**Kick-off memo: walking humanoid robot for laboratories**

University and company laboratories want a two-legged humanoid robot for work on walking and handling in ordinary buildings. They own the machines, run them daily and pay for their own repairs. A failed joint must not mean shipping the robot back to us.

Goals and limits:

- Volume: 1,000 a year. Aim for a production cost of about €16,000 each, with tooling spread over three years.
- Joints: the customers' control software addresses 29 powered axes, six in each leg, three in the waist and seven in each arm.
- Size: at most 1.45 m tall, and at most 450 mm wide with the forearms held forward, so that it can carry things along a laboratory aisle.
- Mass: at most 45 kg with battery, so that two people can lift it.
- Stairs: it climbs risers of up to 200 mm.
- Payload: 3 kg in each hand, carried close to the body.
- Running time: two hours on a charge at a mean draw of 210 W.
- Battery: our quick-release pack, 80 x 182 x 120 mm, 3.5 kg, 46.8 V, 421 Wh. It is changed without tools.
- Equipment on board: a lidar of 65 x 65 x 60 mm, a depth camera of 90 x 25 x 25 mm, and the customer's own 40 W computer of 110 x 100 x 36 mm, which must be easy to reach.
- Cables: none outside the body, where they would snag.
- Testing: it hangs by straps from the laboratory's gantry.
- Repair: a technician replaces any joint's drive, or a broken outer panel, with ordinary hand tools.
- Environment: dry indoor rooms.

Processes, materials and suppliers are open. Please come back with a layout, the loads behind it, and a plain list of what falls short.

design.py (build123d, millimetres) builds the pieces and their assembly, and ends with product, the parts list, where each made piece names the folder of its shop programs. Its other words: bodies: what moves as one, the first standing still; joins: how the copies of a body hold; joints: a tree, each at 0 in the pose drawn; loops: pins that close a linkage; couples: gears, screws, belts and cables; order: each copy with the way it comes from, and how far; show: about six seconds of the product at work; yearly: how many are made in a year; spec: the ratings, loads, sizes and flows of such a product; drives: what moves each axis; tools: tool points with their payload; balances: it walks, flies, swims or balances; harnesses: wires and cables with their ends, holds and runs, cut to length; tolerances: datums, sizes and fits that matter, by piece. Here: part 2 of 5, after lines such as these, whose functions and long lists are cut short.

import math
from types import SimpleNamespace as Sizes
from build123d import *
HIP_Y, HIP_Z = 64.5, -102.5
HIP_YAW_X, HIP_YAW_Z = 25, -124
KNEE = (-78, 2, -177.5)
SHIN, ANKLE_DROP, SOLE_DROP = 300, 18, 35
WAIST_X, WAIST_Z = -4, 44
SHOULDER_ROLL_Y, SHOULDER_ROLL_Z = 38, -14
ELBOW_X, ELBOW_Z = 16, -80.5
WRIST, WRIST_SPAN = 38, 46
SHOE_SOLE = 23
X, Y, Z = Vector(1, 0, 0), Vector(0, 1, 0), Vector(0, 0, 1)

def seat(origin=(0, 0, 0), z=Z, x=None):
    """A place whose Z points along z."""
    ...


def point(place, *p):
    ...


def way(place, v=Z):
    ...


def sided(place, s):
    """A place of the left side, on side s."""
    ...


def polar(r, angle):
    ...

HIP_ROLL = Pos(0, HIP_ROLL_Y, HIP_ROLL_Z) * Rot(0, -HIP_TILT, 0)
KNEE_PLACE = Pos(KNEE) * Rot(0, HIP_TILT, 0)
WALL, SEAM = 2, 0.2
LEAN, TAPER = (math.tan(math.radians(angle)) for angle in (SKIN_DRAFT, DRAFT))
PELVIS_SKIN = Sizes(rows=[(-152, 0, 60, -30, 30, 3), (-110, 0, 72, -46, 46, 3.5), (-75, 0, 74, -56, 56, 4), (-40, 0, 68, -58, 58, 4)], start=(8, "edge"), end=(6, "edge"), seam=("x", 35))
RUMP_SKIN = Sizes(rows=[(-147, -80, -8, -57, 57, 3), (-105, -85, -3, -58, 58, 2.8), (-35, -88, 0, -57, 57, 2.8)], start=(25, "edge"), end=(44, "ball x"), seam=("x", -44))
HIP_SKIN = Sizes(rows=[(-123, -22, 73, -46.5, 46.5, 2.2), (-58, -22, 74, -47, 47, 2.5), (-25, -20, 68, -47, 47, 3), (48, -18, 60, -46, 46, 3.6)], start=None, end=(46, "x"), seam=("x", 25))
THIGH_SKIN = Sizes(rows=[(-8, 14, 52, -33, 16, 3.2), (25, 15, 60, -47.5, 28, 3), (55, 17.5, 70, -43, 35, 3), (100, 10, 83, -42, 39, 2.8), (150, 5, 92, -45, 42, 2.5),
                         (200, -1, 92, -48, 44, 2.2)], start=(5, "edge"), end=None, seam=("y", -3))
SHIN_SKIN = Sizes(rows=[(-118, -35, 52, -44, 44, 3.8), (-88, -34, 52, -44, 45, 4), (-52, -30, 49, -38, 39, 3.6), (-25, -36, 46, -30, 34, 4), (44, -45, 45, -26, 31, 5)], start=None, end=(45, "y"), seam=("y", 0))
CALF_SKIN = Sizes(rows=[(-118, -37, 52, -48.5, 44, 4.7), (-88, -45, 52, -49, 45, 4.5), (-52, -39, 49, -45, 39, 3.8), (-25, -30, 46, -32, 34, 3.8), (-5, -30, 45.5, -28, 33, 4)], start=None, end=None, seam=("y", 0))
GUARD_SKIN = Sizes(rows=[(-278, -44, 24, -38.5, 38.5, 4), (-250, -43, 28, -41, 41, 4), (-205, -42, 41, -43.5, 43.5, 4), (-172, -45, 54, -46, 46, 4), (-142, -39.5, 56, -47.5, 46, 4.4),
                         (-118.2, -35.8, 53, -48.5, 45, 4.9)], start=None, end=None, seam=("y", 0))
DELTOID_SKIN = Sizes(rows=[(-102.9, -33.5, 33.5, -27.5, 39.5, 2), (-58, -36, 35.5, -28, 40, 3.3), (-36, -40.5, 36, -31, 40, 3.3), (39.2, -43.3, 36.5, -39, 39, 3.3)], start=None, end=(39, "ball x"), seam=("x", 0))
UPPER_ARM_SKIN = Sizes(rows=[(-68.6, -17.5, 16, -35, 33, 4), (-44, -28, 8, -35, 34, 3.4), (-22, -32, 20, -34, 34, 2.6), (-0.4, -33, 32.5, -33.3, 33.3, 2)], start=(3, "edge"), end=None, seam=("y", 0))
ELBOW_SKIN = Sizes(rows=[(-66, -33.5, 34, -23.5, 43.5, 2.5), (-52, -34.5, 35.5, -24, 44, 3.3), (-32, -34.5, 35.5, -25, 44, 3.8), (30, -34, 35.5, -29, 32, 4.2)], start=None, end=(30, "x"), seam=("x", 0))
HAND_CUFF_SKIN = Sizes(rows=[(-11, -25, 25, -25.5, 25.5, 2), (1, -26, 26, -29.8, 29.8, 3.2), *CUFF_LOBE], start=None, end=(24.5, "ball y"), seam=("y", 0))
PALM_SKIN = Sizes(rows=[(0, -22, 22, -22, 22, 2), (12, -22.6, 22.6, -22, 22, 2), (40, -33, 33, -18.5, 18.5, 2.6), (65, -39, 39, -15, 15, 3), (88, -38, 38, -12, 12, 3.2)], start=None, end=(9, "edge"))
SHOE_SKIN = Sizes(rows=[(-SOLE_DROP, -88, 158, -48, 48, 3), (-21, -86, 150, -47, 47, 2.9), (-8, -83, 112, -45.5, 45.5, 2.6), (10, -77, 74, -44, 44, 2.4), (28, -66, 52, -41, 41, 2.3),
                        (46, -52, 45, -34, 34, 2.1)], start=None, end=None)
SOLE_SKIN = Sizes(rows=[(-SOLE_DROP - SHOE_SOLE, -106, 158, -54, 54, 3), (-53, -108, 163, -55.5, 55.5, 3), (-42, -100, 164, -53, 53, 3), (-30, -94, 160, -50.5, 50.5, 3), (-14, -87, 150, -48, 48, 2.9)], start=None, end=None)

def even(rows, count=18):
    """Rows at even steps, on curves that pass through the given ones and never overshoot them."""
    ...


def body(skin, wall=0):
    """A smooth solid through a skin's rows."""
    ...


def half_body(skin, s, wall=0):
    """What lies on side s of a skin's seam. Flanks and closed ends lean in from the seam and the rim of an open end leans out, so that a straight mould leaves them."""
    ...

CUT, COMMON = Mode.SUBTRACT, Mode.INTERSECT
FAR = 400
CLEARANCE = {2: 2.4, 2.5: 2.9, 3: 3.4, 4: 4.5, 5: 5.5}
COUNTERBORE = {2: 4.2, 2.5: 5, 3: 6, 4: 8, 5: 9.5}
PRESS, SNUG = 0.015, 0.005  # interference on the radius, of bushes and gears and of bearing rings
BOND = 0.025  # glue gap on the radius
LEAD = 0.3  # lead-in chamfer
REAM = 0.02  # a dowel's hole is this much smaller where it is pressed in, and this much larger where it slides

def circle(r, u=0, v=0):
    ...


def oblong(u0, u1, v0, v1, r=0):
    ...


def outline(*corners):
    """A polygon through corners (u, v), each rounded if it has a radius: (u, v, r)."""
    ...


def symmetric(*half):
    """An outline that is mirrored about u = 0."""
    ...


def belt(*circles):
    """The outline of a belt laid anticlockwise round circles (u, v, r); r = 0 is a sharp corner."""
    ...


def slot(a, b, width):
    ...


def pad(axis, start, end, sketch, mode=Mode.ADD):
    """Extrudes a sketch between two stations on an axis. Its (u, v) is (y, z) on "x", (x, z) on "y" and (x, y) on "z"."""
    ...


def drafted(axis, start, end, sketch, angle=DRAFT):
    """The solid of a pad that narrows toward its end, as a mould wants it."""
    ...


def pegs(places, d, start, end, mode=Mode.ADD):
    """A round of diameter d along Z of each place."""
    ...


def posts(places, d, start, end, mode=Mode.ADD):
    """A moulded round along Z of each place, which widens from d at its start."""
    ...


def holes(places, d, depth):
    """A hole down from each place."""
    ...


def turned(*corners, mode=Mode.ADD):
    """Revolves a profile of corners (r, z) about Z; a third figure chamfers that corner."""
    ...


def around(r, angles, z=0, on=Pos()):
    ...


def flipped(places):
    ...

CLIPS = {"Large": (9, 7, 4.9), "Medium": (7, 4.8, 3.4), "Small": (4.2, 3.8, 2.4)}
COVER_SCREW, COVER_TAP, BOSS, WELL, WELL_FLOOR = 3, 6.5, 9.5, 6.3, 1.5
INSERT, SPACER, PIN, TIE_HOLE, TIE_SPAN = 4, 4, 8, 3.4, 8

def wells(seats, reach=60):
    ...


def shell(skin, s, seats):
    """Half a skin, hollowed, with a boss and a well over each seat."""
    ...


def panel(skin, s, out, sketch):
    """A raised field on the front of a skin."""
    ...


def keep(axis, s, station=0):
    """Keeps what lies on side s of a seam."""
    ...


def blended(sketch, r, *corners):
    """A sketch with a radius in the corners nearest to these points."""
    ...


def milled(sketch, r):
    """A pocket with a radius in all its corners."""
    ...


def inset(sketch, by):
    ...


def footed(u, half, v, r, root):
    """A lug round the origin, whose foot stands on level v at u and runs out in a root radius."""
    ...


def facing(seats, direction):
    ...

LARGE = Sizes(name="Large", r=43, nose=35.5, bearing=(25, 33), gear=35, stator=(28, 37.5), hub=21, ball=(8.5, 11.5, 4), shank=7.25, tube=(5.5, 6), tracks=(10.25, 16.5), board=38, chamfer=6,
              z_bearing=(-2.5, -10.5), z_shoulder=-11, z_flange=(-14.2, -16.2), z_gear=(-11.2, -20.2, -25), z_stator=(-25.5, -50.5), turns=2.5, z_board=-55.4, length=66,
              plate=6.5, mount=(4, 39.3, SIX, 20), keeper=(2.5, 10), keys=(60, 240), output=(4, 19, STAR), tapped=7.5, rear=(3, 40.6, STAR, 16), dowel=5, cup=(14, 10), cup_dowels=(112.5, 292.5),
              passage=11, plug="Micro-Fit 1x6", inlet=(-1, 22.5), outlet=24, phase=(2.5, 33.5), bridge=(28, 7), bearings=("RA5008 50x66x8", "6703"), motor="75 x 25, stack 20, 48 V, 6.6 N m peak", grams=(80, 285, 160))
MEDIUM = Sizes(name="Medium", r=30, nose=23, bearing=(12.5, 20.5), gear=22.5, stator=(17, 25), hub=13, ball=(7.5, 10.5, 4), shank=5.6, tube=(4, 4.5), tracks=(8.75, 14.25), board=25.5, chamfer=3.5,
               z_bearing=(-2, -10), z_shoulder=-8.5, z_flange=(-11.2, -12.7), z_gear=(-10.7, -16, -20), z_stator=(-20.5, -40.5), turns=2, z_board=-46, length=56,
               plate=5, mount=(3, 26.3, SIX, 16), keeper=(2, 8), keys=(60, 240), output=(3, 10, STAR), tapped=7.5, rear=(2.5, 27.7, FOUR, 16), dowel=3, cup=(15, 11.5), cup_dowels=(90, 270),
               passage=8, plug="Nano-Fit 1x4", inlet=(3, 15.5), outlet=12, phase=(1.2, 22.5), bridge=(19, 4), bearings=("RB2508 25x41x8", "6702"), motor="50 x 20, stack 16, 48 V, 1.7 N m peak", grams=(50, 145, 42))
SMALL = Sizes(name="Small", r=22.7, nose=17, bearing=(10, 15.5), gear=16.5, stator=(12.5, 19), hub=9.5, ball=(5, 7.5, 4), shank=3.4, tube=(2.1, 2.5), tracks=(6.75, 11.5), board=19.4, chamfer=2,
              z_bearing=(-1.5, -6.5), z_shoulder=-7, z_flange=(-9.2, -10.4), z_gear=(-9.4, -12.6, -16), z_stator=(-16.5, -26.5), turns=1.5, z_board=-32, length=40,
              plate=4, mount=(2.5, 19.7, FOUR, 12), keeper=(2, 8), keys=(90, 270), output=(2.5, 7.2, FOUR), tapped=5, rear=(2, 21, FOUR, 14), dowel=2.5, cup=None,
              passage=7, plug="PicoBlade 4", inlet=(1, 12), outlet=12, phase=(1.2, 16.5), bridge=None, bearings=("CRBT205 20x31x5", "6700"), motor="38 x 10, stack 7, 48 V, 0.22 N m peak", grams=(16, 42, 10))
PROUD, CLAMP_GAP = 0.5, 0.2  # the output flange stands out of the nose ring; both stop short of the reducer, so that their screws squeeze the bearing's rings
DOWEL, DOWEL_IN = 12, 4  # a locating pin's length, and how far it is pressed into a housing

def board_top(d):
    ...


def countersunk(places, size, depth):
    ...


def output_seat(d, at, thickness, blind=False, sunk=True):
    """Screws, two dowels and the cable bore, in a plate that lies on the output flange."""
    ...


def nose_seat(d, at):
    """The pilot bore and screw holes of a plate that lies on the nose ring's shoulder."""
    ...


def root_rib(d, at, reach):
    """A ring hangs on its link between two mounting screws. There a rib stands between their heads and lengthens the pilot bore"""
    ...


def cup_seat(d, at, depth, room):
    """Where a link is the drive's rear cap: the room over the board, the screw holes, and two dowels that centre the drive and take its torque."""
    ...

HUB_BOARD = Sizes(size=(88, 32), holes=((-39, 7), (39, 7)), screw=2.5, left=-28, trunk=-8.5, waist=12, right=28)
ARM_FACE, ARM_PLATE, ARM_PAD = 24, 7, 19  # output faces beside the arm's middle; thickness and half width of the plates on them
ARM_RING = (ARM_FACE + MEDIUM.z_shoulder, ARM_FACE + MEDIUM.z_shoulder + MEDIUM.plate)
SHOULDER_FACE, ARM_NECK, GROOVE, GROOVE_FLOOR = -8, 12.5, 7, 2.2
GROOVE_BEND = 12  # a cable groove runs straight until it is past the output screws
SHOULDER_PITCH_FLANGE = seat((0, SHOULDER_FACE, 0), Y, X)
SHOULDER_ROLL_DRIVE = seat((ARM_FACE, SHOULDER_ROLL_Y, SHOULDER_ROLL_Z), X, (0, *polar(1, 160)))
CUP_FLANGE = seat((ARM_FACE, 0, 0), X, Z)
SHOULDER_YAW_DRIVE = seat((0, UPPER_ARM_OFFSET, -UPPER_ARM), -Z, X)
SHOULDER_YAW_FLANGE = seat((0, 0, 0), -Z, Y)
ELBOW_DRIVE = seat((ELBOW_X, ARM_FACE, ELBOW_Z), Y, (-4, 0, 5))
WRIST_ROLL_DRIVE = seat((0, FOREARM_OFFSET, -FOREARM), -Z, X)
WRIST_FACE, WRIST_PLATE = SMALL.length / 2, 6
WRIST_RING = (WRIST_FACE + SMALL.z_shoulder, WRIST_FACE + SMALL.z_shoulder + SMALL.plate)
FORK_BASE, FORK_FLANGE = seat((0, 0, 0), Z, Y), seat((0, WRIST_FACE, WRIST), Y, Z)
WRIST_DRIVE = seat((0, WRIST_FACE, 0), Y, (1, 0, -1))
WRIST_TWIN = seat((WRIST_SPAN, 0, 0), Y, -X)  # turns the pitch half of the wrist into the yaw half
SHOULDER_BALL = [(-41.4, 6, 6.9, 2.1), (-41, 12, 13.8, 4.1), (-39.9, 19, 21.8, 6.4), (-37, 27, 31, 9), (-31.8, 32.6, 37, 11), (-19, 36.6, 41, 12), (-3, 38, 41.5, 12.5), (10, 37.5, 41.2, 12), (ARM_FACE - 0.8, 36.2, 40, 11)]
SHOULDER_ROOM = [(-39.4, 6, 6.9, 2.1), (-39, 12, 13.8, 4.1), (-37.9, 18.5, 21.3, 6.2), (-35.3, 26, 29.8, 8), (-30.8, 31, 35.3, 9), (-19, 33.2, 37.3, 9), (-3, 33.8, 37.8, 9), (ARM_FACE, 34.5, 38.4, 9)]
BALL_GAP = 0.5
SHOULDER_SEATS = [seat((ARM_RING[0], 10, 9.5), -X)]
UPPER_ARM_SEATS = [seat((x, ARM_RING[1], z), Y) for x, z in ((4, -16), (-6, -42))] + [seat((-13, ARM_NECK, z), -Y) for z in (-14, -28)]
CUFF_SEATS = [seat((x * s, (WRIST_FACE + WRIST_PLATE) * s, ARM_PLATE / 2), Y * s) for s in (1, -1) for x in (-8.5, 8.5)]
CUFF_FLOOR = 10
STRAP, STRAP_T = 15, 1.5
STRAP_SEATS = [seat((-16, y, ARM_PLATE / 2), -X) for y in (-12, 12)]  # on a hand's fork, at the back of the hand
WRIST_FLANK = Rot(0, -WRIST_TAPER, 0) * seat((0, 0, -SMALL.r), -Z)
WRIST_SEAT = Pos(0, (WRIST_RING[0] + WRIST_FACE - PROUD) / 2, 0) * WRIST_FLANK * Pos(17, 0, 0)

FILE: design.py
def cup_seats(drive):
    """Cover seats of a link that ends in a cup: two on the cup's flat below the plate, one behind the cup."""
    _, y, z = point(drive, 0, 0, board_top(MEDIUM) - 7)
    face = ARM_FACE + ARM_PLATE
    return [seat((face, y + v, z), X) for v in (-10, 10)] + [seat((-face, y, z), -X)]


def make_shoulder_pitch_link():
    face = SHOULDER_FACE + ARM_PLATE
    with BuildPart() as link:
        pad("x", *ARM_RING, belt((SHOULDER_FACE + 2, ARM_PAD - 4, 2), (SHOULDER_FACE + 2, 4 - ARM_PAD, 2), (SHOULDER_ROLL_Y, SHOULDER_ROLL_Z, MEDIUM.r)))
        pad("x", -ARM_PAD, ARM_RING[0], oblong(SHOULDER_FACE, face, 2 - ARM_PAD, ARM_PAD - 2, 2))
        output_seat(MEDIUM, SHOULDER_PITCH_FLANGE, ARM_PLATE)
        nose_seat(MEDIUM, SHOULDER_ROLL_DRIVE)
        holes(SHOULDER_SEATS, COVER_SCREW, MEDIUM.plate)
    return link.part


def shoulder_ball(rows, wall=0):
    sections = []
    for x, *sizes in even(rows, 18):
        r, reach, corner = (size - wall for size in sizes)
        sections.append(Pos(x + wall, SHOULDER_ROLL_Y, SHOULDER_ROLL_Z) * (Plane.YZ * belt((corner - reach, r - corner, corner), (corner - reach, 0, corner), (0, 0, r))))
    return loft(sections, mode=Mode.PRIVATE)


def make_shoulder_cap():
    """A ball over the roll drive, which runs into the torso in a neck that hides the cable."""
    with BuildPart() as room:
        add(shoulder_ball(SHOULDER_ROOM))
        add(drafted("x", ARM_FACE, -ARM_PAD - 2.5, oblong(-20, 8, -ARM_PAD, ARM_PAD)))  # the link's two plates pass here
        add(drafted("x", ARM_FACE, ARM_RING[0] - 0.4, oblong(-10, 12, -29.5, 0)))
        posts(SHOULDER_SEATS, BOSS, 0, 60, CUT)
    with BuildPart() as cap:
        add(shoulder_ball(SHOULDER_BALL))
        add(room.part, mode=CUT)
        wells(SHOULDER_SEATS)
    return cap.part


def make_cup_link(drive):
    """Shoulder roll link and elbow link: a plate on one drive, and a cup that closes the next."""
    depth, room = MEDIUM.cup
    _, y, rim = point(drive, 0, 0, board_top(MEDIUM))
    face = ARM_FACE + ARM_PLATE
    with BuildPart() as link:
        pad("z", rim, rim + depth, belt((0, y, face + 0.4), (face, y - ARM_PAD, 0), (face, y + ARM_PAD, 0)) & oblong(-face, FAR, -FAR, FAR))
        pad("x", ARM_FACE, face, footed(y, 13, rim + depth, ARM_PAD - 2, 3.5))
        output_seat(MEDIUM, CUP_FLANGE, ARM_PLATE)
        cup_seat(MEDIUM, drive, depth, room)
        # Cable groove down the plate, and its way into the cup
        pad("x", ARM_FACE + GROOVE_FLOOR, face, slot((0, 0), (0, -GROOVE_BEND), GROOVE) + slot((0, -GROOVE_BEND), (y, rim + 22), GROOVE), CUT)
        pad("x", ARM_FACE - 5, face, slot((y, rim + 22), (y, rim + 6.5), GROOVE + 2), CUT)
        holes(cup_seats(drive), COVER_SCREW, 10)
    return link.part


def shoulder_openings(s):
    with BuildPart() as ball:
        with BuildSketch(Plane.XZ):
            with BuildLine():
                crown = Spline(*[(x + BALL_GAP * (x + 8) / 32, r + BALL_GAP) for x, r, *_ in even(SHOULDER_BALL, 14)])
                Polyline(crown @ 1, ((crown @ 1).X, 0), ((crown @ 0).X, 0), crown @ 0)
            make_face()
        revolve(axis=Axis.X)
    return [drafted("x", 0, ARM_FACE - 0.2 if s > 0 else -45, outline((-60, -44.3), (-19, -38, 20), (7, -15, 40), (60, -7), (60, 60), (-60, 60))), ball.part]


def make_shoulder_cover(s):
    """Front (s = 1) and rear. Their rim closes round the shoulder's ball, and the front one completes it with a lobe over the plate."""
    with BuildPart() as cover:
        shell(DELTOID_SKIN, s, facing(cup_seats(SHOULDER_YAW_DRIVE), X * s))
        if s > 0:
            add(panel(DELTOID_SKIN, s, 0.8, circle(17) + slot((0, 16), (0, 22), 3)) - half_body(DELTOID_SKIN, s, WALL / 2))  # disc and zero mark on the roll axis
        for opening in shoulder_openings(s):
            add(opening, mode=CUT)
    return cover.part


def elbow_opening(s):
    return drafted("x", 0, ARM_FACE - 0.3 if s > 0 else -40, belt((-60, -32.8, 0), (0, 0, 32.3), (60, -26.3, 0), (60, 60, 0), (-60, 60, 0)))


def make_elbow_cover(s):
    """The outer half (s = 1) carries the lobe over the plate."""
    with BuildPart() as cover:
        shell(ELBOW_SKIN, s, facing(cup_seats(WRIST_ROLL_DRIVE), X * s))
        add(elbow_opening(s), mode=CUT)
    return cover.part


def make_upper_arm_link():
    neck = outline((-ARM_PAD, 0), (-ARM_PAD, -55, 20), (0, -80), (2, -60), (2, -38, 8), (ARM_PAD - 2, -11, 8), (ARM_PAD - 2, 0))
    shape = blended(neck + circle(MEDIUM.r, ELBOW_X, ELBOW_Z), 4.5, (2, -54), (-11, -66))
    with BuildPart() as link:
        pad("y", *ARM_RING, shape)
        pad("y", ARM_NECK, ARM_RING[0], neck - circle(MEDIUM.r + 0.5, ELBOW_X, ELBOW_Z))
        add(root_rib(MEDIUM, ELBOW_DRIVE, 39))
        pad("y", ARM_NECK, ARM_FACE, shape, COMMON)
        pad("y", -ARM_PAD + 2, ARM_NECK, oblong(-ARM_PAD, ARM_PAD - 2, 0, -ARM_PLATE))
        output_seat(MEDIUM, SHOULDER_YAW_FLANGE, ARM_PLATE, blind=True)
        nose_seat(MEDIUM, ELBOW_DRIVE)
        holes(UPPER_ARM_SEATS, COVER_SCREW, ARM_RING[1] - ARM_NECK)
    return link.part


ELBOW_RECESS = seat((ELBOW_X, ARM_FACE - 1, ELBOW_Z), Y), 74  # the forearm's lobe turns in it


def upper_arm_opening(s):
    return drafted("y", 0, 40 * s, circle(MEDIUM.r + 1, ELBOW_X, ELBOW_Z))


def make_upper_arm_cover(s):
    seats = facing(UPPER_ARM_SEATS, Y * s)
    with BuildPart() as cover:
        shell(UPPER_ARM_SKIN, s, seats)
        if s < 0:  # the inner bosses reach past the seam
            posts(seats, BOSS, 0, ARM_NECK + SEAM)
            wells(seats)
        add(upper_arm_opening(s), mode=CUT)
        posts(ELBOW_RECESS[:1], ELBOW_RECESS[1], 0, 20, CUT)
    return cover.part


def make_wrist_fork():
    """One joins the roll drive to the pitch drive; a second joins the yaw drive to the hand."""
    face = WRIST_FACE + WRIST_PLATE
    with BuildPart() as fork:
        pad("y", -face, face, oblong(-16, 16, 0, ARM_PLATE))
        pad("y", WRIST_FACE, face, belt((-13, ARM_PLATE, 0), (13, ARM_PLATE, 0), (0, WRIST, 13)))
        pad("z", -1, FAR, symmetric((13, -face), (16, -WRIST_FACE), (16, WRIST_FACE), (13, face)), COMMON)
        output_seat(MEDIUM, FORK_BASE, ARM_PLATE)
        output_seat(SMALL, FORK_FLANGE, WRIST_PLATE)
        # The cable crosses the base in a groove, passes the plate, and runs up its outside
        pad("z", GROOVE_FLOOR + 0.8, ARM_PLATE, slot((0, 0), (0, 14), GROOVE + 1.4), CUT)
        pad("y", WRIST_FACE, face, slot((0, ARM_PLATE + 3.5), (0, 18), GROOVE - 0.2), CUT)
        pad("y", WRIST_FACE + GROOVE_FLOOR, face, slot((0, 18), (0, WRIST), 4.2), CUT)
        holes(CUFF_SEATS, COVER_SCREW, COVER_TAP)
        holes(STRAP_SEATS, COVER_SCREW, COVER_TAP)
    return fork.part


def cuff_opening():
    return drafted("y", 0, WRIST_FACE + 0.5, oblong(-40, 40, CUFF_FLOOR, 80))


def make_cuff(skin):
    """Two halves close round a fork. Each has a domed lobe over the drive, and a floor that shuts the fork's base in."""
    seats = facing(CUFF_SEATS, Y)
    with BuildPart() as room:
        add(half_body(skin, 1, WALL))
        posts(seats, BOSS, 0, 60, CUT)
        for s in (1, -1):
            add(drafted("y", 30, -1, oblong(13.5 * s, 40 * s, ARM_PLATE + 0.3, CUFF_FLOOR + 0.6)), mode=CUT)
    with BuildPart() as cuff:
        add(half_body(skin, 1))
        add(room.part, mode=CUT)
        keep("y", 1)
        add(cuff_opening(), mode=CUT)
        if skin is HAND_CUFF_SKIN:  # the strap's slot, open at the seam; as both halves are one piece, the palm's side has it too
            for s in (1, -1):
                add(drafted("y", 0, STRAP / 2 + 1.1, oblong(18 * s, 40 * s, 1.8, 5.2)), mode=CUT)
        wells(seats)
    return cuff.part


def make_wrist_block():
    """Two rings at right angles, for the pitch and yaw drives."""
    low, top = WRIST_RING[0], WRIST_FACE - PROUD
    corner, end = point(WRIST_FLANK, 20.2, 0, 0), 24.5
    plate = blended(belt((0, 0, SMALL.r), (corner.X, corner.Z, 0), (end, 0, 0), (end, top, 0)) + oblong(20, WRIST_SPAN - 16.5, low, top), 3.3, (end, low))
    with BuildPart() as block:
        for shape, face in ((plate, WRIST_RING[1]), (plate & oblong(16.5, FAR, -FAR, FAR) - circle(SMALL.nose) - slot((0, 0), (SMALL.mount[1] - 0.5, 0), GROOVE), top)):
            pad("y", low, face, shape)
            pad("z", low, face, mirror(shape, Plane.YZ.offset(WRIST_SPAN / 2), mode=Mode.PRIVATE))
        pad("y", low, top, oblong(16.5, WRIST_SPAN - 16.5, low, top))
        for half in (Pos(), WRIST_TWIN):
            nose_seat(SMALL, half * WRIST_DRIVE)
            holes([half * WRIST_SEAT], SMALL.mount[0], 5.5)
    return block.part


def wrist_outline(r, flank, end, corner):
    return belt((0, 0, r), (end - corner, corner - flank, corner), (end - corner, flank - corner, corner))


def wrist_room(more=0):
    return drafted("y", WRIST_FACE, WALL - WRIST_FACE - more, wrist_outline(SMALL.r + 0.9 + more, 20.6 + more, WRIST_SPAN / 2 + 1, 0))


def make_wrist_shell():
    """A barrel that fills the wrist between the cuffs' lobes. It slides over a small drive and under a screw in the block; two meet in the middle of the wrist."""
    middle, top = WRIST_SPAN / 2 - SEAM, WRIST_FACE - PROUD
    screw = seat(WRIST_SEAT.position, way(WRIST_SEAT), Y)
    rim, foot = top - screw.position.Y, 1 - WRIST_FACE - screw.position.Y
    with BuildPart() as rib:  # it bears on the block
        pad("y", -3, 3, outline((rim, 0), (rim, 1.3), (foot, 1), (foot, -0.4), (-6, 0)))
        pad("z", -1, 2, outline((rim, -2.4), (rim, 2.4), (foot, 2.9), (foot, -2.9)), COMMON)
    with BuildPart() as sleeve:
        loft([Pos(0, y, 0) * (Plane.XZ * wrist_outline(*sizes)) for y, *sizes in ((-WRIST_FACE, 24.5, 21.9, middle - 0.6, 1), (0, 27.2, 24.7, middle, 3.6), (top, 25, 22.3, middle - 0.6, 1))])
        add(wrist_room(), mode=CUT)
        pad("y", -WRIST_FACE, 0, circle(SMALL.r + 0.3) + oblong(0, FAR, -9, 9), CUT)
        add(screw * rib.part)
        for width, start, end in ((CLEARANCE[SMALL.mount[0]], -1, WELL_FLOOR), (5.2, WELL_FLOOR, 6)):
            extrude(screw * Pos(0, 0, start) * belt((0, 0, width / 2), (8, 0, width / 2 + 0.15)), end - start, mode=CUT)
    return sleeve.part


FINGERS = [(-27, 72), (-9, 80), (9, 75), (27, 60)]  # place across the palm, length
KNUCKLES, FINGER_BEND, THUMB = 74, 120, Pos(-17, 0, 32) * Rot(0, -40, 0)
PALM_CORE = (30.6, 40)  # diameter at the wrist, length


def finger(root, length, r):
    """A slightly bent finger that ends in a round tip."""
    sections = []
    for f, size in ((0, 1), (0.25, 1), (0.5, 0.95), (0.72, 0.9), (0.88, 0.84), (0.96, 0.66), (1, 0.3)):
        angle = math.degrees(f * length / FINGER_BEND)
        u, v = polar(FINGER_BEND, angle)
        sections.append(root * Pos(0, u - FINGER_BEND, v) * Rot(angle, 0, 37) * circle(r * size))
    loft(sections)


def palm_hollow():
    """The core's seat, and the hollow beyond it that lets the palm give"""
    d, length = PALM_CORE
    with BuildPart() as hollow:
        add(drafted("z", 0, length, circle(d / 2 + BOND)))
        loft([Pos(0, 0, z) * oblong(-wide, wide, -deep, deep, deep - 1) for z, wide, deep in ((length, 13.5, 11), (76, 12.5, 3.5))])
    return hollow.part


def make_hand():
    """Passive, of moulded rubber, with the palm toward the thigh."""
    with BuildPart() as hand:
        add(body(PALM_SKIN))
        for x, length in FINGERS:
            finger(Pos(x, 0, KNUCKLES) * Rot(0, x / 12, 0), length, 8.2)
        finger(THUMB, 62, 9.5)
        add(palm_hollow(), mode=CUT)
    return hand.part


def make_palm_core():
    """A cup that is bonded into the hand and screwed to its fork"""
    d, length = PALM_CORE
    with BuildPart() as core:
        turned((6, 0), (d / 2, 0, LEAD), (d / 2 - TAPER * length, length, LEAD), (d / 2 - 2, length), (d / 2 - 2, 6), (6, 6))
        holes(around(*MEDIUM.output[1:], 6), MEDIUM.output[0], 6)
    return core.part


def make_hand_strap():
    """Drawn in the fork's frame and folded up, as it is without a load. Its two-hole end lies on the fork, inside the cuff."""
    level, bend = ARM_PLATE / 2, (-28.2, ARM_PLATE / 2)
    with BuildPart() as strap:
        pad("x", -16, -16 - STRAP_T, oblong(-16, 16, 0.5, 6.5, 1))
        pad("y", -STRAP / 2, STRAP / 2, slot((-17, level), bend, STRAP_T) + slot(bend, (-30, -20), STRAP_T))
        pad("y", -10, 10, oblong(-34, -26, -38, -14, 2))  # buckle and folded webbing
        pegs(STRAP_SEATS, CLEARANCE[COVER_SCREW], 0, STRAP_T, CUT)
    return strap.part


# ---------------------------------------------------------------- cranks, rods and crosses of ankles and waist
THROWS = {"Ankle crank": 30, "Waist crank": 25}
CRANK_T, CRANK_TIP, BALL, STUD, EYE_NECK, ROD, ROD_SCREW, ROD_THREAD = 5, 8, 16, 8, 13, 7.938, 5, 8  # STUD: a stud's thread, its length and its neck
CRANK_OUT, FAR_OUT = 5.5, 9  # a ball stands this far off its crank, and further off heel or yoke, where the rod leans more
BUSH, BUSH_LENGTH, BUSH_FLANGE, END_PLAY = 10, 7, 1, 0.1
BUSH_PLAY = 0.04  # on the radius; pressing the bush in takes back 0.015
PIN_LOCK = (3, 4)  # a set screw keeps each pin from working out of its light press


def pin_lock(centre, out):
    """Where a set screw bears on a pin."""
    return seat(Vector(centre) + out * PIN / 2, out)


def make_crank(throw):
    with BuildPart() as crank:
        pad("z", 0, CRANK_T, belt((0, 0, 15), (throw, 0, CRANK_TIP)))
        pad("z", CRANK_T, STUD, circle(CRANK_TIP - 0.5, throw, 0))
        output_seat(MEDIUM, Pos(), CRANK_T)
        holes([Pos(throw, 0, STUD)], STUD, STUD)
    return crank.part


# Stud and eye are one bought rod end, whose sizes are assumed and whose ball is drawn as part of the stud
def make_ball_stud(out):
    with BuildPart() as stud:
        with Locations((0, 0, out)):
            Sphere(BALL / 2)
        pad("z", 0, out + 5, circle(BALL), COMMON)
        turned((0, -STUD), (STUD / 2, -STUD, 0.7), (STUD / 2, 0), (6, 0), (6, 0.4), (STUD / 2, 1.8), (STUD / 2, out), (0, out))
        with BuildSketch(Plane.XY.offset(out + 5)):
            RegularPolygon(2.5, 6, major_radius=False)
        extrude(amount=-4, mode=CUT)
    return stud.part


def make_rod_eye():
    """Its shank points along X."""
    with BuildPart() as eye:
        pegs([Pos()], BALL + 4, -2.8, 2.8)
        pegs([seat(z=X)], 5.5, 0, EYE_NECK - 1)
        pegs([seat(z=X)], ROD, EYE_NECK - 1, EYE_NECK)
        pegs([seat(z=X)], ROD_SCREW, EYE_NECK, EYE_NECK + ROD_THREAD)
        Sphere(BALL / 2 + 0.03, mode=CUT)
    return eye.part


def make_push_rod(centres):
    length = centres - 2 * EYE_NECK
    with BuildPart() as rod:
        pegs([Pos()], ROD, 0, length)
        holes([Pos(0, 0, length), Rot(180, 0, 0)], ROD_SCREW, ROD_THREAD + 3)
    return rod.part


def make_bush():
    with BuildPart() as bush:
        turned((PIN / 2 + BUSH_PLAY, BUSH_FLANGE), (7, BUSH_FLANGE), (7, 0), (BUSH / 2 + PRESS, 0), (BUSH / 2 + PRESS, -BUSH_LENGTH, LEAD), (PIN / 2 + BUSH_PLAY, -BUSH_LENGTH))
    return bush.part


# ---------------------------------------------------------------- leg
HIP_FACE, HIP_PLATE, ROLL_FACE, LEG_PLATE, KNEE_FACE, KNEE_PLATE, ANKLE_FACE = 2, 5.5, 35.5, 8, 18, 8.5, 22
HIP_PITCH_FLANGE = HIP_ROLL.inverse() * seat((0, HIP_FACE, 0), Y, way(HIP_ROLL, X))  # the hip pitch link is drawn round the roll axis
HIP_ROLL_DRIVE = seat((ROLL_FACE, 0, 0), X, (0, *polar(1, 135)))
HIP_RING = (ROLL_FACE + LARGE.z_shoulder, ROLL_FACE + LARGE.z_shoulder + LARGE.plate)
HIP_ROLL_FLANGE = seat((ROLL_FACE, 0, 0), X, Z)
HIP_YAW_DRIVE = seat((HIP_YAW_X, 0, HIP_YAW_Z), -Z, X)
HIP_YAW_FLANGE = seat((0, 0, 0), -Z, X)
KNEE_DRIVE = KNEE_PLACE * seat((0, KNEE_FACE, 0), Y, (0.8, 0, 0.6))
KNEE_FLANGE = seat((0, KNEE_FACE, 0), Y, Z)
# The thigh is a closed box: a frame with the knee ring, and a channel screwed and dowelled to each side of it
BLADE, WEB, BOX, BOX_WALL = 7.5, 1.5, 27, 2.5  # half widths of frame, web and box
KNEE_RING = (KNEE[1] + KNEE_FACE + LARGE.z_shoulder, KNEE[1] + KNEE_FACE + LARGE.z_shoulder + LARGE.plate)
KNEE_CONE = [(LARGE.r, -60), (37, -65.5), (28, -70)]  # the knee drive's cap: radius and station
KNEE_SLEEVE = -41  # the station at which the thigh cover leaves the drive bare
KNEE_RECESS = KNEE_DRIVE * Pos(0, 0, -1), 2 * LARGE.r + 16  # the shin's disc turns in it
THIGH_BACK, THIGH_FRONT = [(-26, -LEG_PLATE), (-41, -80, 60)], [(9, -90, 80), (26, -LEG_PLATE)]
BOX_BOLTS, BOX_DOWELS, BOX_GRIP = [(-25.5, -34), (-33.4, -72), (-35.6, -103), (14.5, -34), (4.5, -80), (-13.6, -124)], [(-31.3, -62), (6.8, -70)], 9
BOX_HEAD = [seat((x, BOX, -LEG_PLATE / 2), Y) for x in (-19, 19)]
SHIN_HALF, POST_HALF = ANKLE_FACE + MEDIUM.z_shoulder + MEDIUM.plate, 16
# The upper ankle drive faces inward and the lower one outward: x, side, z
ANKLE_DRIVES = {"upper": (4, -1, -88), "lower": (19, 1, -152)}
ANKLE_CROSS, HEEL_RISE, HEEL_HALF, FOOT_T = 16, 10, 15, 5
SHIN_LOCK, FOOT_LOCK = pin_lock((0, 12.5, -SHIN), X), pin_lock((-12.5, 0, 0), Z)
THIGH_TIES = [(-10, -58), (-18, -94)]

HIP_CUP, HIP_WALL, HIP_CORNER = -20, 2.5, 4.2  # the cup round the roll drive: its rear face, its wall, and the radius in its upper corner
HIP_SEATS = [seat((HIP_CUP, HIP_PITCH_FLANGE.position.Y + HIP_PLATE / 2, z), -X) for z in (14, 52)]
HIP_DISC = 61
HIP_FRONT_SEATS = [seat((ROLL_FACE + LEG_PLATE, y, -31), X) for y in (-24, 24)]
THIGH_SEATS = [seat((x, (BOX + BOX_WALL) * s, z), Y * s) for s in (1, -1) for x, z in ((-5, -32), (-16, -88))]
SHIN_SEATS = [seat((32, KNEE_FACE + KNEE_PLATE, -62), Y), seat((32, -SHIN_HALF, -62), -Y)] + [seat((37, SHIN_HALF * s, -108), Y * s) for s in (1, -1)]
FOOT_SEATS = [Pos(x, y * s, FOOT_T - SOLE_DROP) for x, y in ((-46, 22), (104, 22)) for s in (1, -1)]
GUARD_SEATS = [seat((x, half * s, z), Y * s) for s in (1, -1) for x, half, z in ((22, SHIN_HALF, -190), (4, POST_HALF, -240))]


def ankle_drive(which):
    x, s, z = ANKLE_DRIVES[which]
    return seat((x, ANKLE_FACE * s, z), Y * s, Z)


def heel_stud(which):
    s, (back, up) = ANKLE_DRIVES[which][1], polar(THROWS["Ankle crank"], HEEL_RISE)
    return seat((-back, HEEL_HALF * s, ANKLE_DROP + up), Y * s)


def hip_cup(outside):
    """It runs on above the roll drive, round the pitch drive's screws and the cable."""
    _, y, z = HIP_PITCH_FLANGE.position
    corner, bore = (y + HIP_PLATE + HIP_CORNER, z + 23.5), LARGE.r + 0.5
    return belt((*corner, HIP_CORNER + HIP_WALL), (y + 4, corner[1] + 3, 4), (y + 5, -18, 5), (0, 0, bore + HIP_WALL)) if outside else belt((*corner, HIP_CORNER), (corner[0], 6.5, HIP_CORNER), (0, 0, bore))


def make_hip_pitch_link():
    """A closed cup round the roll drive, which also takes that drive's heat to the air."""
    with BuildPart() as link:
        pad("x", HIP_CUP, HIP_RING[1], hip_cup(True))
        pad("x", HIP_CUP, HIP_RING[0], hip_cup(False), CUT)
        output_seat(LARGE, HIP_PITCH_FLANGE, HIP_PLATE, blind=True, sunk=False)
        nose_seat(LARGE, HIP_ROLL_DRIVE)
        holes(HIP_SEATS, COVER_SCREW, COVER_TAP)
    return link.part


HOOD_BACK = ROLL_FACE - LARGE.length - 1.5


def hip_hood_form(wall=0):
    with BuildPart() as form:
        add(drafted("x", HIP_CUP, HOOD_BACK + wall, inset(hip_cup(True), wall)))
        fillet(form.faces().sort_by(Axis.X)[0].edges(), max(2 - wall, 0.5))
    return form.part


def hip_hood_recesses(width, floor):
    return [drafted("x", HOOD_BACK - 1, HIP_CUP - floor, slot((y, z), (y - 20, z), width)) for _, y, z in (p.position for p in HIP_SEATS)]


def make_hip_hood():
    """Closes the cup over the cable; the drive's cap stands out behind."""
    with BuildPart() as room:
        add(hip_hood_form(WALL))
        add(hip_hood_recesses(BOSS, 0), mode=CUT)
    with BuildPart() as hood:
        add(hip_hood_form())
        add(room.part, mode=CUT)
        add(drafted("x", HIP_CUP, HOOD_BACK - 1, oblong(-80, 80, -80, 80) - oblong(-FAR, 0, 0, FAR) + circle(LARGE.r - LARGE.chamfer + 1.2)), mode=CUT)
        add(hip_hood_recesses(WELL, WELL_FLOOR), mode=CUT)
        pegs(HIP_SEATS, CLEARANCE[COVER_SCREW], 0, WELL_FLOOR, CUT)
    return hood.part


def make_hip_roll_link():
    depth, room = LARGE.cup
    rim, face = HIP_YAW_Z - board_top(LARGE), ROLL_FACE + LEG_PLATE
    with BuildPart() as link:
        pad("z", rim, rim + depth, circle(LARGE.r + 1.5, HIP_YAW_X, 0))
        pad("x", ROLL_FACE, face, footed(0, 32, rim + depth, 27, 4.5))
        pad("x", face, face + 14, symmetric((24, rim + depth - 1), (24, rim + depth), (18, rim + depth, 4.5), (14, -20, 5)))  # buttress
        output_seat(LARGE, HIP_ROLL_FLANGE, LEG_PLATE)
        cup_seat(LARGE, HIP_YAW_DRIVE, depth, room)
        countersunk(flipped(around(*LARGE.rear[1:3], board_top(LARGE) - depth, HIP_YAW_DRIVE)), LARGE.rear[0], depth)
        # Cable groove down the plate, and its way into the cup
        pad("x", ROLL_FACE + 3, FAR, slot((0, 0), (0, -28), GROOVE + 2), CUT)
        pad("x", face, FAR, oblong(-7, 7, rim + depth, -12, 4.5), CUT)
        pad("z", rim, rim + depth + 5, slot((face + 7, 0), (face + 12, 0), 12), CUT)
        holes(HIP_FRONT_SEATS, COVER_SCREW, LEG_PLATE)
    return link.part


def hip_opening():
    with BuildPart() as opening:
        pad("x", 0, ROLL_FACE + 0.3, oblong(-FAR, FAR, -62, FAR))
        for s in (1, -1):
            pad("y", 36 * s, FAR * s, belt((34, -34, 12), (45, -34, 8)))  # clears the pelvis when the leg swings in
    return opening.part


def make_hip_cover():
    with BuildPart() as cover:
        shell(HIP_SKIN, 1, HIP_FRONT_SEATS)
        keep("x", 1, ROLL_FACE - 3)
        pegs([seat((HIP_DISC, 0, 0), (9, 0, 1))], 36, -1.5, 1)  # disc on the roll axis
        add(hip_opening(), mode=CUT)
    return cover.part


def make_thigh_frame():
    x, _, z = KNEE
    blade = outline(*THIGH_BACK, (-42, -118, 40), (-49, -150), (-38, -190), (-20, -160, 40), *THIGH_FRONT)
    crank = blade & circle(64, x, z)  # here the frame steps outward to the knee ring
    pocket = outline((-20.5, -38, 7), (-29.5, -82, 40), (-30, -108, 7), (-12, -108, 7), (-1.5, -86, 40), (8.5, -38, 7))
    with BuildPart() as frame:
        pad("y", -BLADE, BLADE, blade)
        pad("y", BLADE, KNEE_RING[0], crank)
        pad("y", *KNEE_RING, blended(crank + circle(LARGE.r + 0.3, x, z), 4.5, (-48, -146), (-36, -186)))
        pad("y", BOX_WALL - BOX, BOX - BOX_WALL, oblong(-26, 26, 0, -LEG_PLATE))
        pad("y", -BLADE, KNEE_RING[0], circle(LARGE.r + 0.5, x, z) + oblong(-FAR, FAR, z, -FAR), CUT)
        for s in (1, -1):
            pad("y", BLADE * s, WEB * s, pocket, CUT)
            holes([sided(p, s) for p in BOX_HEAD], 4, 13)
        pad("y", -BLADE, BLADE, oblong(-10, 10, -LEG_PLATE, -46, 4.5), CUT)  # the cable leaves the yaw drive here
        output_seat(LARGE, HIP_YAW_FLANGE, LEG_PLATE, blind=True)
        nose_seat(LARGE, KNEE_DRIVE)
        add(root_rib(LARGE, KNEE_DRIVE, LARGE.r + 0.3))
        for spots, size in ((BOX_BOLTS, 4), (BOX_DOWELS, 4 - REAM)):
            holes([seat((u, BLADE, v), Y) for u, v in spots], size, 2 * BLADE)
        holes([seat((u + TIE_SPAN * s / 2, WEB, v), Y) for u, v in THIGH_TIES for s in (1, -1)], TIE_HOLE, 2 * WEB)
    return frame.part


def make_thigh_channel():
    """Each thigh has a left and a right one. They go on after the frame's screws and the cable."""
    ends, floor = [(-41, -108, 6), (-12, -135, 5)], BOX - BOX_WALL
    inside = outline((-19.5, 9), (-38, -80, 60), (-40, -150), (-23, -150), (6, -90, 80), (26.5, 9))
    for u, v in BOX_BOLTS + BOX_DOWELS:
        inside -= slot((u, v), (u + (-9 if u < -20 else 9), v), 10.6)
    with BuildPart() as channel:
        pad("y", BLADE, BOX, outline(*THIGH_BACK, *ends, *THIGH_FRONT, (26, 0), (-26, 0)))
        pad("y", BLADE, floor, milled(inside, 4.2) + oblong(-FAR, FAR, -LEG_PLATE - SEAM, FAR), CUT)
        pegs(facing(THIGH_SEATS, Y), BOSS, 0, -BOX_WALL)
        holes(facing(THIGH_SEATS, Y), COVER_SCREW, 2 * BOX_WALL)
        holes(BOX_HEAD + [seat((u, BOX, v), Y) for u, v in BOX_BOLTS], CLEARANCE[4], BOX - BLADE)
        holes([seat((u, BOX, v), Y) for u, v in BOX_BOLTS], COUNTERBORE[4], BOX - BLADE - BOX_GRIP)
        holes([seat((u, BLADE, v), -Y) for u, v in BOX_DOWELS], 4 + REAM, DOWEL / 2 + 1)
    return channel.part


def thigh_openings(s):
    """For the knee drive, and under the hip."""
    seam = THIGH_SKIN.seam[1]
    with BuildPart() as drum:
        turned((0, 0), (LARGE.r + 0.6, 0), (LARGE.r + 0.9, seam - KNEE_FACE), *[(r + 0.4, z - 0.3) for r, z in KNEE_CONE], (0, KNEE_CONE[-1][1] - 0.3))
    return [KNEE_DRIVE * drum.part, drafted("y", KNEE[1] + seam, 60 * s, oblong(-80, 80, -1, 60))]


def make_thigh_cover(s):
    """Both halves close round the knee drive in a sleeve, beyond which its dark end stands bare; the inner one (s = -1) swells up to its cap, over the cable."""
    seats, seam, r = facing(THIGH_SEATS, Y * s), THIGH_SKIN.seam[1], LARGE.r + 2.8
    with BuildPart() as sleeve:
        turned((0, -1), (r - 0.4, -1), (r, seam - KNEE_FACE), (r - 0.6, KNEE_SLEEVE), (0, KNEE_SLEEVE))
    with BuildPart() as room:
        add(KNEE_PLACE * half_body(THIGH_SKIN, s, WALL))
        posts(seats, BOSS, 0, 60, CUT)
        posts(KNEE_RECESS[:1], KNEE_RECESS[1] + 2 * WALL, -WALL, 40, CUT)
    with BuildPart() as cover:
        add(KNEE_PLACE * half_body(THIGH_SKIN, s))
        add(KNEE_DRIVE * sleeve.part)
        add(room.part, mode=CUT)
        keep("y", s, KNEE[1] + seam)
        add(thigh_openings(s), mode=CUT)
        posts(KNEE_RECESS[:1], KNEE_RECESS[1], 0, 40, CUT)
        wells(seats)
    return cover.part


def make_shin_frame():
    gap, top = ANKLE_CROSS / 2 + BUSH_FLANGE + END_PLAY, KNEE_FACE + KNEE_PLATE
    shape = outline((-27, 0), (-21, -50, 40), (-27, -88, 60), (-21, -170, 40), (-11, -225, 60), (-8.6, -276, 60), (-9.8, -SHIN), (10, -SHIN), (14, -235, 60), (51, -168, 30), (44, -70, 30), (27, 0))
    with BuildPart() as frame:
        pad("y", -SHIN_HALF, SHIN_HALF, shape + circle(27) + circle(10, 0, -SHIN))
        pad("y", SHIN_HALF, top, (shape + circle(27)) & oblong(-FAR, FAR, -70, FAR))
        pad("y", -SHIN_HALF, KNEE_FACE, oblong(-FAR, FAR, -52, FAR), CUT)
        for s in (1, -1):
            pad("y", POST_HALF * s, SHIN_HALF * s, oblong(-FAR, FAR, -205, -FAR), CUT)
        pad("x", -FAR, FAR, oblong(-gap, gap, -SHIN + 16, -FAR, 4.5), CUT)
        pad("y", -FAR, FAR, belt((3, -198, 9), (2, -224, 6)), CUT)
        for which, (x, s, z) in ANKLE_DRIVES.items():
            pad("y", -top * s, (SHIN_HALF - MEDIUM.plate) * s, belt((x, z, MEDIUM.r + 0.5), (x + 45 * s, z, 12)), CUT)
            nose_seat(MEDIUM, ankle_drive(which))
        output_seat(LARGE, KNEE_FLANGE, KNEE_PLATE)
        pad("y", top - CLIPS["Medium"][1], top, slot((0, 0), (0, -40), GROOVE), CUT)
        holes([seat((0, POST_HALF, -SHIN), Y)], PIN - 0.02, 2 * POST_HALF)
        pegs([SHIN_LOCK], PIN_LOCK[0], -2, 8, CUT)
        holes(SHIN_SEATS + GUARD_SEATS, COVER_SCREW, COVER_TAP)
    return frame.part


def shin_openings(s):
    """Round the knee, and between the halves at the calf."""
    knee, calf = belt((-70, -51.4, 0), (0, 0, 49.5), (70, -8.4, 0), (70, 70, 0), (-70, 70, 0)), oblong(-70, -4, -130, 0)
    return [drafted("y", 0, KNEE_FACE - 0.3, knee + calf)] if s > 0 else [drafted("y", 0, -60, knee), drafted("y", 0, -34.3, calf)]


def make_shin_cover(s):
    """The outer half (s = 1) carries the knee disc, and the inner one goes round the upper crank."""
    skin = SHIN_SKIN if s > 0 else CALF_SKIN
    with BuildPart() as cover:
        add(panel(skin, s, 1, outline((0, -53.5), (18, -54, 5), (12, -114, 5), (0, -114.5), (-12, -114, 5), (-18, -54, 5))))
        shell(skin, s, facing(SHIN_SEATS, Y * s))
        for opening in shin_openings(s):
            add(opening, mode=CUT)
    return cover.part


def guard_opening(s):
    """It leaves a flap over the ankle."""
    return drafted("y", 0, 50 * s, outline((-50, -252), (-18, -283, 22), (40, -248), (40, -300), (-50, -300)))


def make_shin_guard(s):
    with BuildPart() as guard:
        shell(GUARD_SKIN, s, facing(GUARD_SEATS, Y * s))
        add(guard_opening(s), mode=CUT)
    return guard.part


def make_ankle_cross():
    half = ANKLE_CROSS / 2
    with BuildPart() as cross:
        pad("y", -half, half, outline((-half, half, 7), (-half, -ANKLE_DROP - half), (half, -ANKLE_DROP - half), (half, half, 7)))
        holes([seat((0, half, 0), Y), seat((half, 0, -ANKLE_DROP), X)], BUSH, ANKLE_CROSS)
    return cross.part

def sole_plate(more=0):
    return outline((-58 - more, -29 - more, 18 + more), (132 + more, -35 - more, 28 + more), (132 + more, 35 + more, 28 + more), (-58 - more, 29 + more, 18 + more))


def make_foot():
    """A sole plate with two lugs for the roll pin, and a heel post for the rods"""
    gap, top, stud = ANKLE_CROSS / 2 + BUSH_FLANGE + END_PLAY, FOOT_T - SOLE_DROP, heel_stud("lower").position
    spine = outline((-50, top), (-50, top - 1), (95, top - 1), (95, top), (POST_HALF, -12, 8), (POST_HALF, 8, 3), (gap, 8), (gap, -18, 4.5), (-gap, -18, 4.5), (-gap, 8), (stud.X + 7.5, 8, 4.5),
                    (stud.X + 7.5, stud.Z + 7.5, 7), (stud.X - 7.5, stud.Z + 7.5, 7), (stud.X - 7.5, top, 12))
    with BuildPart() as foot:
        pad("z", -SOLE_DROP, top, sole_plate())
        pad("y", -HEEL_HALF, HEEL_HALF, spine)
        holes([seat((POST_HALF, 0, 0), X)], PIN - 0.02, 60)
        pegs([FOOT_LOCK], PIN_LOCK[0], -2, 8, CUT)
        holes([heel_stud(which) for which in ANKLE_DRIVES], STUD, STUD + 4)
        holes(FOOT_SEATS, COVER_SCREW, FOOT_T)
    return foot.part


LACES, LINING = (58, 70, 82, 94, 106), 4  # the eyelets, along the foot
SHOE_COLLAR = [(-90, 41), (-52, 41, 12), (-22, 13, 30), (26, 35, 14), (44, 33)]


def foot_last(wall=0):
    with BuildPart() as last:
        add(body(SHOE_SKIN, LINING - 0.2 + wall))
        pad("y", -FAR, FAR, outline((-FAR, 2 - wall), (34 + wall, 2 - wall), (52 + wall / 2, 12 - wall), (FAR, 12 - wall), (FAR, FAR), (-FAR, FAR)), CUT)
    return last.part


def make_foot_shell():
    """Heel, instep and toes. It is screwed to the sole plate and fills the shoe like a last, 0.2 into its lining"""
    with BuildPart() as room:
        add(foot_last(2.4))
        fillet(room.edges().filter_by_position(Axis.Z, -1, FAR), 1.2)
        posts(FOOT_SEATS, BOSS + 1, 0, 60, CUT)
    with BuildPart() as last:
        add(foot_last())
        pad("z", -SOLE_DROP, -FAR, circle(FAR), CUT)
        add(room.part, mode=CUT)
        pad("z", -5, FAR, oblong(-39, 26, -22, 22, 8), CUT)  # ankle and heel post
        wells(FOOT_SEATS)
    return last.part


def shoe_overlay(height, axis, start, sketch):
    """A piece that is sewn or laced onto the upper."""
    with BuildPart() as overlay:
        add(body(SHOE_SKIN, -height))
        pad(axis, start, FAR, sketch, COMMON)
    return overlay.part


def make_shoe_upper():
    """The laces draw it tight over the foot shell's instep."""
    above = lambda drop: outline(*[(x, z - drop, *r) for x, z, *r in SHOE_COLLAR], (SHOE_COLLAR[-1][0], 70), (SHOE_COLLAR[0][0], 70))
    with BuildSketch() as laces:
        for a, b in zip(LACES, LACES[1:]):
            add([slot((a - 7, 21 * s), (b - 5, -21 * s), 3.6) for s in (1, -1)])
    with BuildPart() as opening:
        pad("y", -FAR, FAR, above(0) + oblong(40, 70, 33, 70))
        pad("x", 20, FAR, oblong(-23, 23, 10, 40, 9), CUT)  # leaves the tongue
    with BuildPart() as upper:
        add(body(SHOE_SKIN))
        # Heel counter, saddle and toe cap; eyestays; padded collar; laces
        add(shoe_overlay(1.2, "y", -FAR, outline((-110, -34), (175, -34), (175, -8), (134, -8), (108, -25), (62, -25), (30, 16), (12, 12), (34, -25), (-14, -25), (-58, 14, 14), (-110, 14))))
        add(shoe_overlay(2, "z", -14, outline((36, -31), (112, -25, 10), (112, 25, 10), (36, 31)) - oblong(0, 104, -13, 13, 5)))
        add(shoe_overlay(2.6, "y", -FAR, above(9) & oblong(-FAR, 30, -FAR, FAR)))
        add(shoe_overlay(4, "z", -14, laces.sketch))
        add(body(SHOE_SKIN, LINING), mode=CUT)
        add(opening.part, mode=CUT)
    return upper.part


def make_shoe_sole():
    """A flared foam sole, which rises round the heel in four ribs."""
    ground = -SOLE_DROP - SHOE_SOLE
    with BuildPart() as grooves:
        for heel, x, z in ((-48, 100, -50), (-37, 10, -43), (-26, -30, -34)):
            pad("y", -FAR, FAR, slot((-120, heel), (x, z), 3))
        add(body(SOLE_SKIN, 1.2), mode=CUT)
    with BuildPart() as sole:
        add(body(SOLE_SKIN))
        add(grooves.part, mode=CUT)
        pad("y", -FAR, FAR, outline((-120, -15), (-60, -16, 80), (10, -30, 120), (180, -31), (180, 0), (-120, 0)), CUT)
        add(shoe_overlay(1.22, "z", -SOLE_DROP, circle(FAR)), mode=CUT)
        pad("y", -FAR, FAR, outline((60, ground - 1), (110, ground - 0.5, 150), (180, ground + 19), (180, ground - 9), (60, ground - 9)), CUT)  # toe spring
        for x in range(-60, 110, 25):
            pad("y", -FAR, FAR, oblong(x - 2, x + 2, -FAR, ground + 2), CUT)  # tread
    return sole.part


# ---------------------------------------------------------------- pelvis
PELVIS_X, PELVIS_TOP, PELVIS_BOTTOM, WAIST_FACE, EAR = 49, -58, -150, 10, 12
PELVIS_Y = HIP_Y + HIP_FACE + LARGE.z_shoulder + LARGE.plate
HIP_PITCH_DRIVE = seat((0, HIP_Y + HIP_FACE, HIP_Z), Y, (polar(1, 150)[0], 0, polar(1, 150)[1]))
WAIST_YAW_DRIVE, WAIST_YAW_FLANGE = seat((0, 0, WAIST_FACE), Z, -X), seat((0, 0, WAIST_FACE), Z, X)
WAIST_RIM = WAIST_FACE + board_top(LARGE)
PELVIS_BOLT, PELVIS_DOWEL, LID_BOLT = (38, -139), (43.5, -126), (41, 46)
PELVIS_SEATS = [seat((PELVIS_X * s, y, -76), X * s) for s in (1, -1) for y in (-38, 38)]
HUB_PLACE = seat((-PELVIS_X - SPACER, 0, -126), -X, -Y)
FAN, FAN_T, PACK_FAN_T, FAN_CORNERS = 40, 10, 20, [Pos(16 * s, 16 * t) for s, t in ((1, 1), (-1, 1), (-1, -1), (1, -1))]
FAN_HOLES, PACK_FAN_HOLES = FAN_CORNERS[::2], FAN_CORNERS[2:]  # two screws hold a fan; in the backpack, those next to the lid
MOUNT_TIE = seat((-45, 2, PELVIS_TOP), -Z, Y)
HIP_FAN_PLACE = seat((-76, 0, -72), X, Y)


def make_pelvis_half():
    """Holds a hip pitch drive. The right half is the same piece, turned round"""
    with BuildPart() as half:
        pad("y", 0, PELVIS_Y, symmetric((PELVIS_X, PELVIS_TOP), (PELVIS_X, -123, 6), (20, PELVIS_BOTTOM, 20)))
        pad("y", 0, EAR, symmetric((PELVIS_X, PELVIS_TOP), (PELVIS_X, PELVIS_BOTTOM, 10)))
        pad("y", EAR, PELVIS_Y, circle(7, *PELVIS_BOLT), CUT)
        pad("y", 0, PELVIS_Y - LARGE.plate, circle(LARGE.r + 0.5, 0, HIP_Z) + oblong(-20, 20, HIP_Z, 0), CUT)
        pad("y", 0, 22, oblong(-FAR, FAR, -108, 0), CUT)  # way for cables and cooling air
        nose_seat(LARGE, HIP_PITCH_DRIVE)
        holes([seat((PELVIS_BOLT[0], EAR, PELVIS_BOLT[1]), Y)], CLEARANCE[5], EAR)
        holes([seat((-PELVIS_BOLT[0], 0, PELVIS_BOLT[1]), -Y)], 5, EAR - 1.5)
        for s in (1, -1):  # each half carries one dowel
            holes([seat((PELVIS_DOWEL[0] * s, 0, PELVIS_DOWEL[1]), -Y)], 4 - REAM * s, DOWEL / 2 + 1)
        holes([Pos(LID_BOLT[0] * s, LID_BOLT[1], PELVIS_TOP) for s in (1, -1)], 5, 13)
        holes([p for p in PELVIS_SEATS if p.position.Y > 0], COVER_SCREW, COVER_TAP)
        _, y, z = point(HUB_PLACE, *HUB_BOARD.holes[0])
        holes([seat((PELVIS_X * s, y, z), X * s) for s in (1, -1)], HUB_BOARD.screw, 6.2)
    return half.part


def make_waist_mount():
    """Ties the pelvis halves together, and closes the waist drive from below."""
    size, r, angles, _ = LARGE.rear
    bolts = [Pos(LID_BOLT[0] * s, LID_BOLT[1] * t, WAIST_RIM) for s in (1, -1) for t in (1, -1)]
    with BuildPart() as mount:
        pad("z", PELVIS_TOP, WAIST_RIM, oblong(-PELVIS_X, PELVIS_X, -54, 54, 8))
        cup_seat(LARGE, WAIST_YAW_DRIVE, WAIST_RIM - PELVIS_TOP, 8)
        holes(around(r, angles, board_top(LARGE) - 6, WAIST_YAW_DRIVE), COUNTERBORE[size], 6)
        pad("z", WAIST_RIM, WAIST_RIM - 8, slot((-33, -6), (-54, 9), 12), CUT)
        pad("z", PELVIS_TOP, WAIST_RIM, slot((0, 0), (-22, 0), 16), CUT)  # the trunk passes here
        holes([MOUNT_TIE * Pos(TIE_SPAN * s / 2, 0) for s in (1, -1)], TIE_HOLE, WAIST_RIM - PELVIS_TOP)
        holes(bolts, CLEARANCE[5], 12)
        holes(bolts, COUNTERBORE[5], WAIST_RIM - PELVIS_TOP - 6)
    return mount.part


def insert_bosses(places, height, d=8):
    """Bosses that end at these places, each with the hole for an insert."""
    posts(places, d, 0, -height)
    holes(places, INSERT, INSERT + 1.1)


def pelvis_inlets(more=0):
    """Air slots in the underside"""
    return [drafted("x", -90, -57 + more, slot((y, -150), (y, -143), 4.8 + 2 * more)) for y in range(-30, 31, 10)]


def make_pelvis_back_cover():
    fan = [HIP_FAN_PLACE * p for p in FAN_HOLES]
    with BuildPart() as bosses:
        posts(fan, 8, 0, -20)
        add(half_body(RUMP_SKIN, -1, WALL / 2), mode=COMMON)
    with BuildPart() as cover:
        shell(RUMP_SKIN, -1, facing(PELVIS_SEATS, -X))
        pad("x", -PELVIS_X, FAR, oblong(-FAR, FAR, -FAR, FAR), CUT)
        add(bosses.part)
        holes(fan, INSERT, INSERT + 1.1)
        add(pelvis_inlets(), mode=CUT)
    return cover.part


def make_pelvis_front_cover():
    with BuildPart() as cover:
        shell(PELVIS_SKIN, 1, facing(PELVIS_SEATS, X))
        pad("x", PELVIS_X, -FAR, oblong(-FAR, FAR, -FAR, FAR), CUT)
    return cover.part


def make_fan(t):
    with BuildPart() as fan:
        pad("z", 0, t, oblong(-FAN / 2, FAN / 2, -FAN / 2, FAN / 2, 3) - circle(FAN / 2 - 1.5))
        pegs([Pos()], 18, 0, t - 1)
        for angle in range(0, 360, 72):
            pad("z", 1, t - 2, slot(polar(7, angle), polar(FAN / 2 - 1.2, angle + 35), 1.2))
        pegs(FAN_CORNERS, CLEARANCE[3], 0, t, CUT)
    return fan.part


# ---------------------------------------------------------------- waist
WAIST_CROSS, WAIST_LUG, YOKE_T = 30, 8, 7
WAIST_GAP = WAIST_CROSS / 2 + BUSH_FLANGE + END_PLAY
TILT_FACE, TILT_Y, TILT_Z, TILT_RISE = -14.5, 51, 45, 25  # upright, the cranks point inward and rise by this angle
TILT_DRIVE = seat((TILT_FACE, TILT_Y, TILT_Z), -X, -Y)
# Two pins stop each crank just past the waist's range, well short of dead centre
CRANK_STOPS = around(MEDIUM.mount[1] + 0.4, (-73, 137), MEDIUM.z_shoulder + MEDIUM.plate)
YOKE_STUD = seat((WAIST_X - WAIST_GAP - WAIST_LUG, 25.5, WAIST_Z), -X)  # level with the roll axis, so that the rods keep their lever on it
CROSS_T, CROSS_BORE, CROSS_CHAMFER = 15, 16, 1.2
CROSS_LOCKS = [pin_lock(v * (WAIST_CROSS + CROSS_BORE) / 4, Z) for v in (X, -X, Y, -Y)]
TRUNK_TIE = seat((TILT_FACE - MEDIUM.z_shoulder + 3, 0, 40), X, Y)
SHELF = (72, 81)
FRAME_BACK, FRAME_FRONT, FRAME_T = -36.3, 44.3, 4.76  # inner faces of the two torso frames, which guide the battery
SHELF_BOLTS, NECK_BOLTS, NECK_PLATE = (-75, -14, 14, 75), (-24, 24), (280, 289)
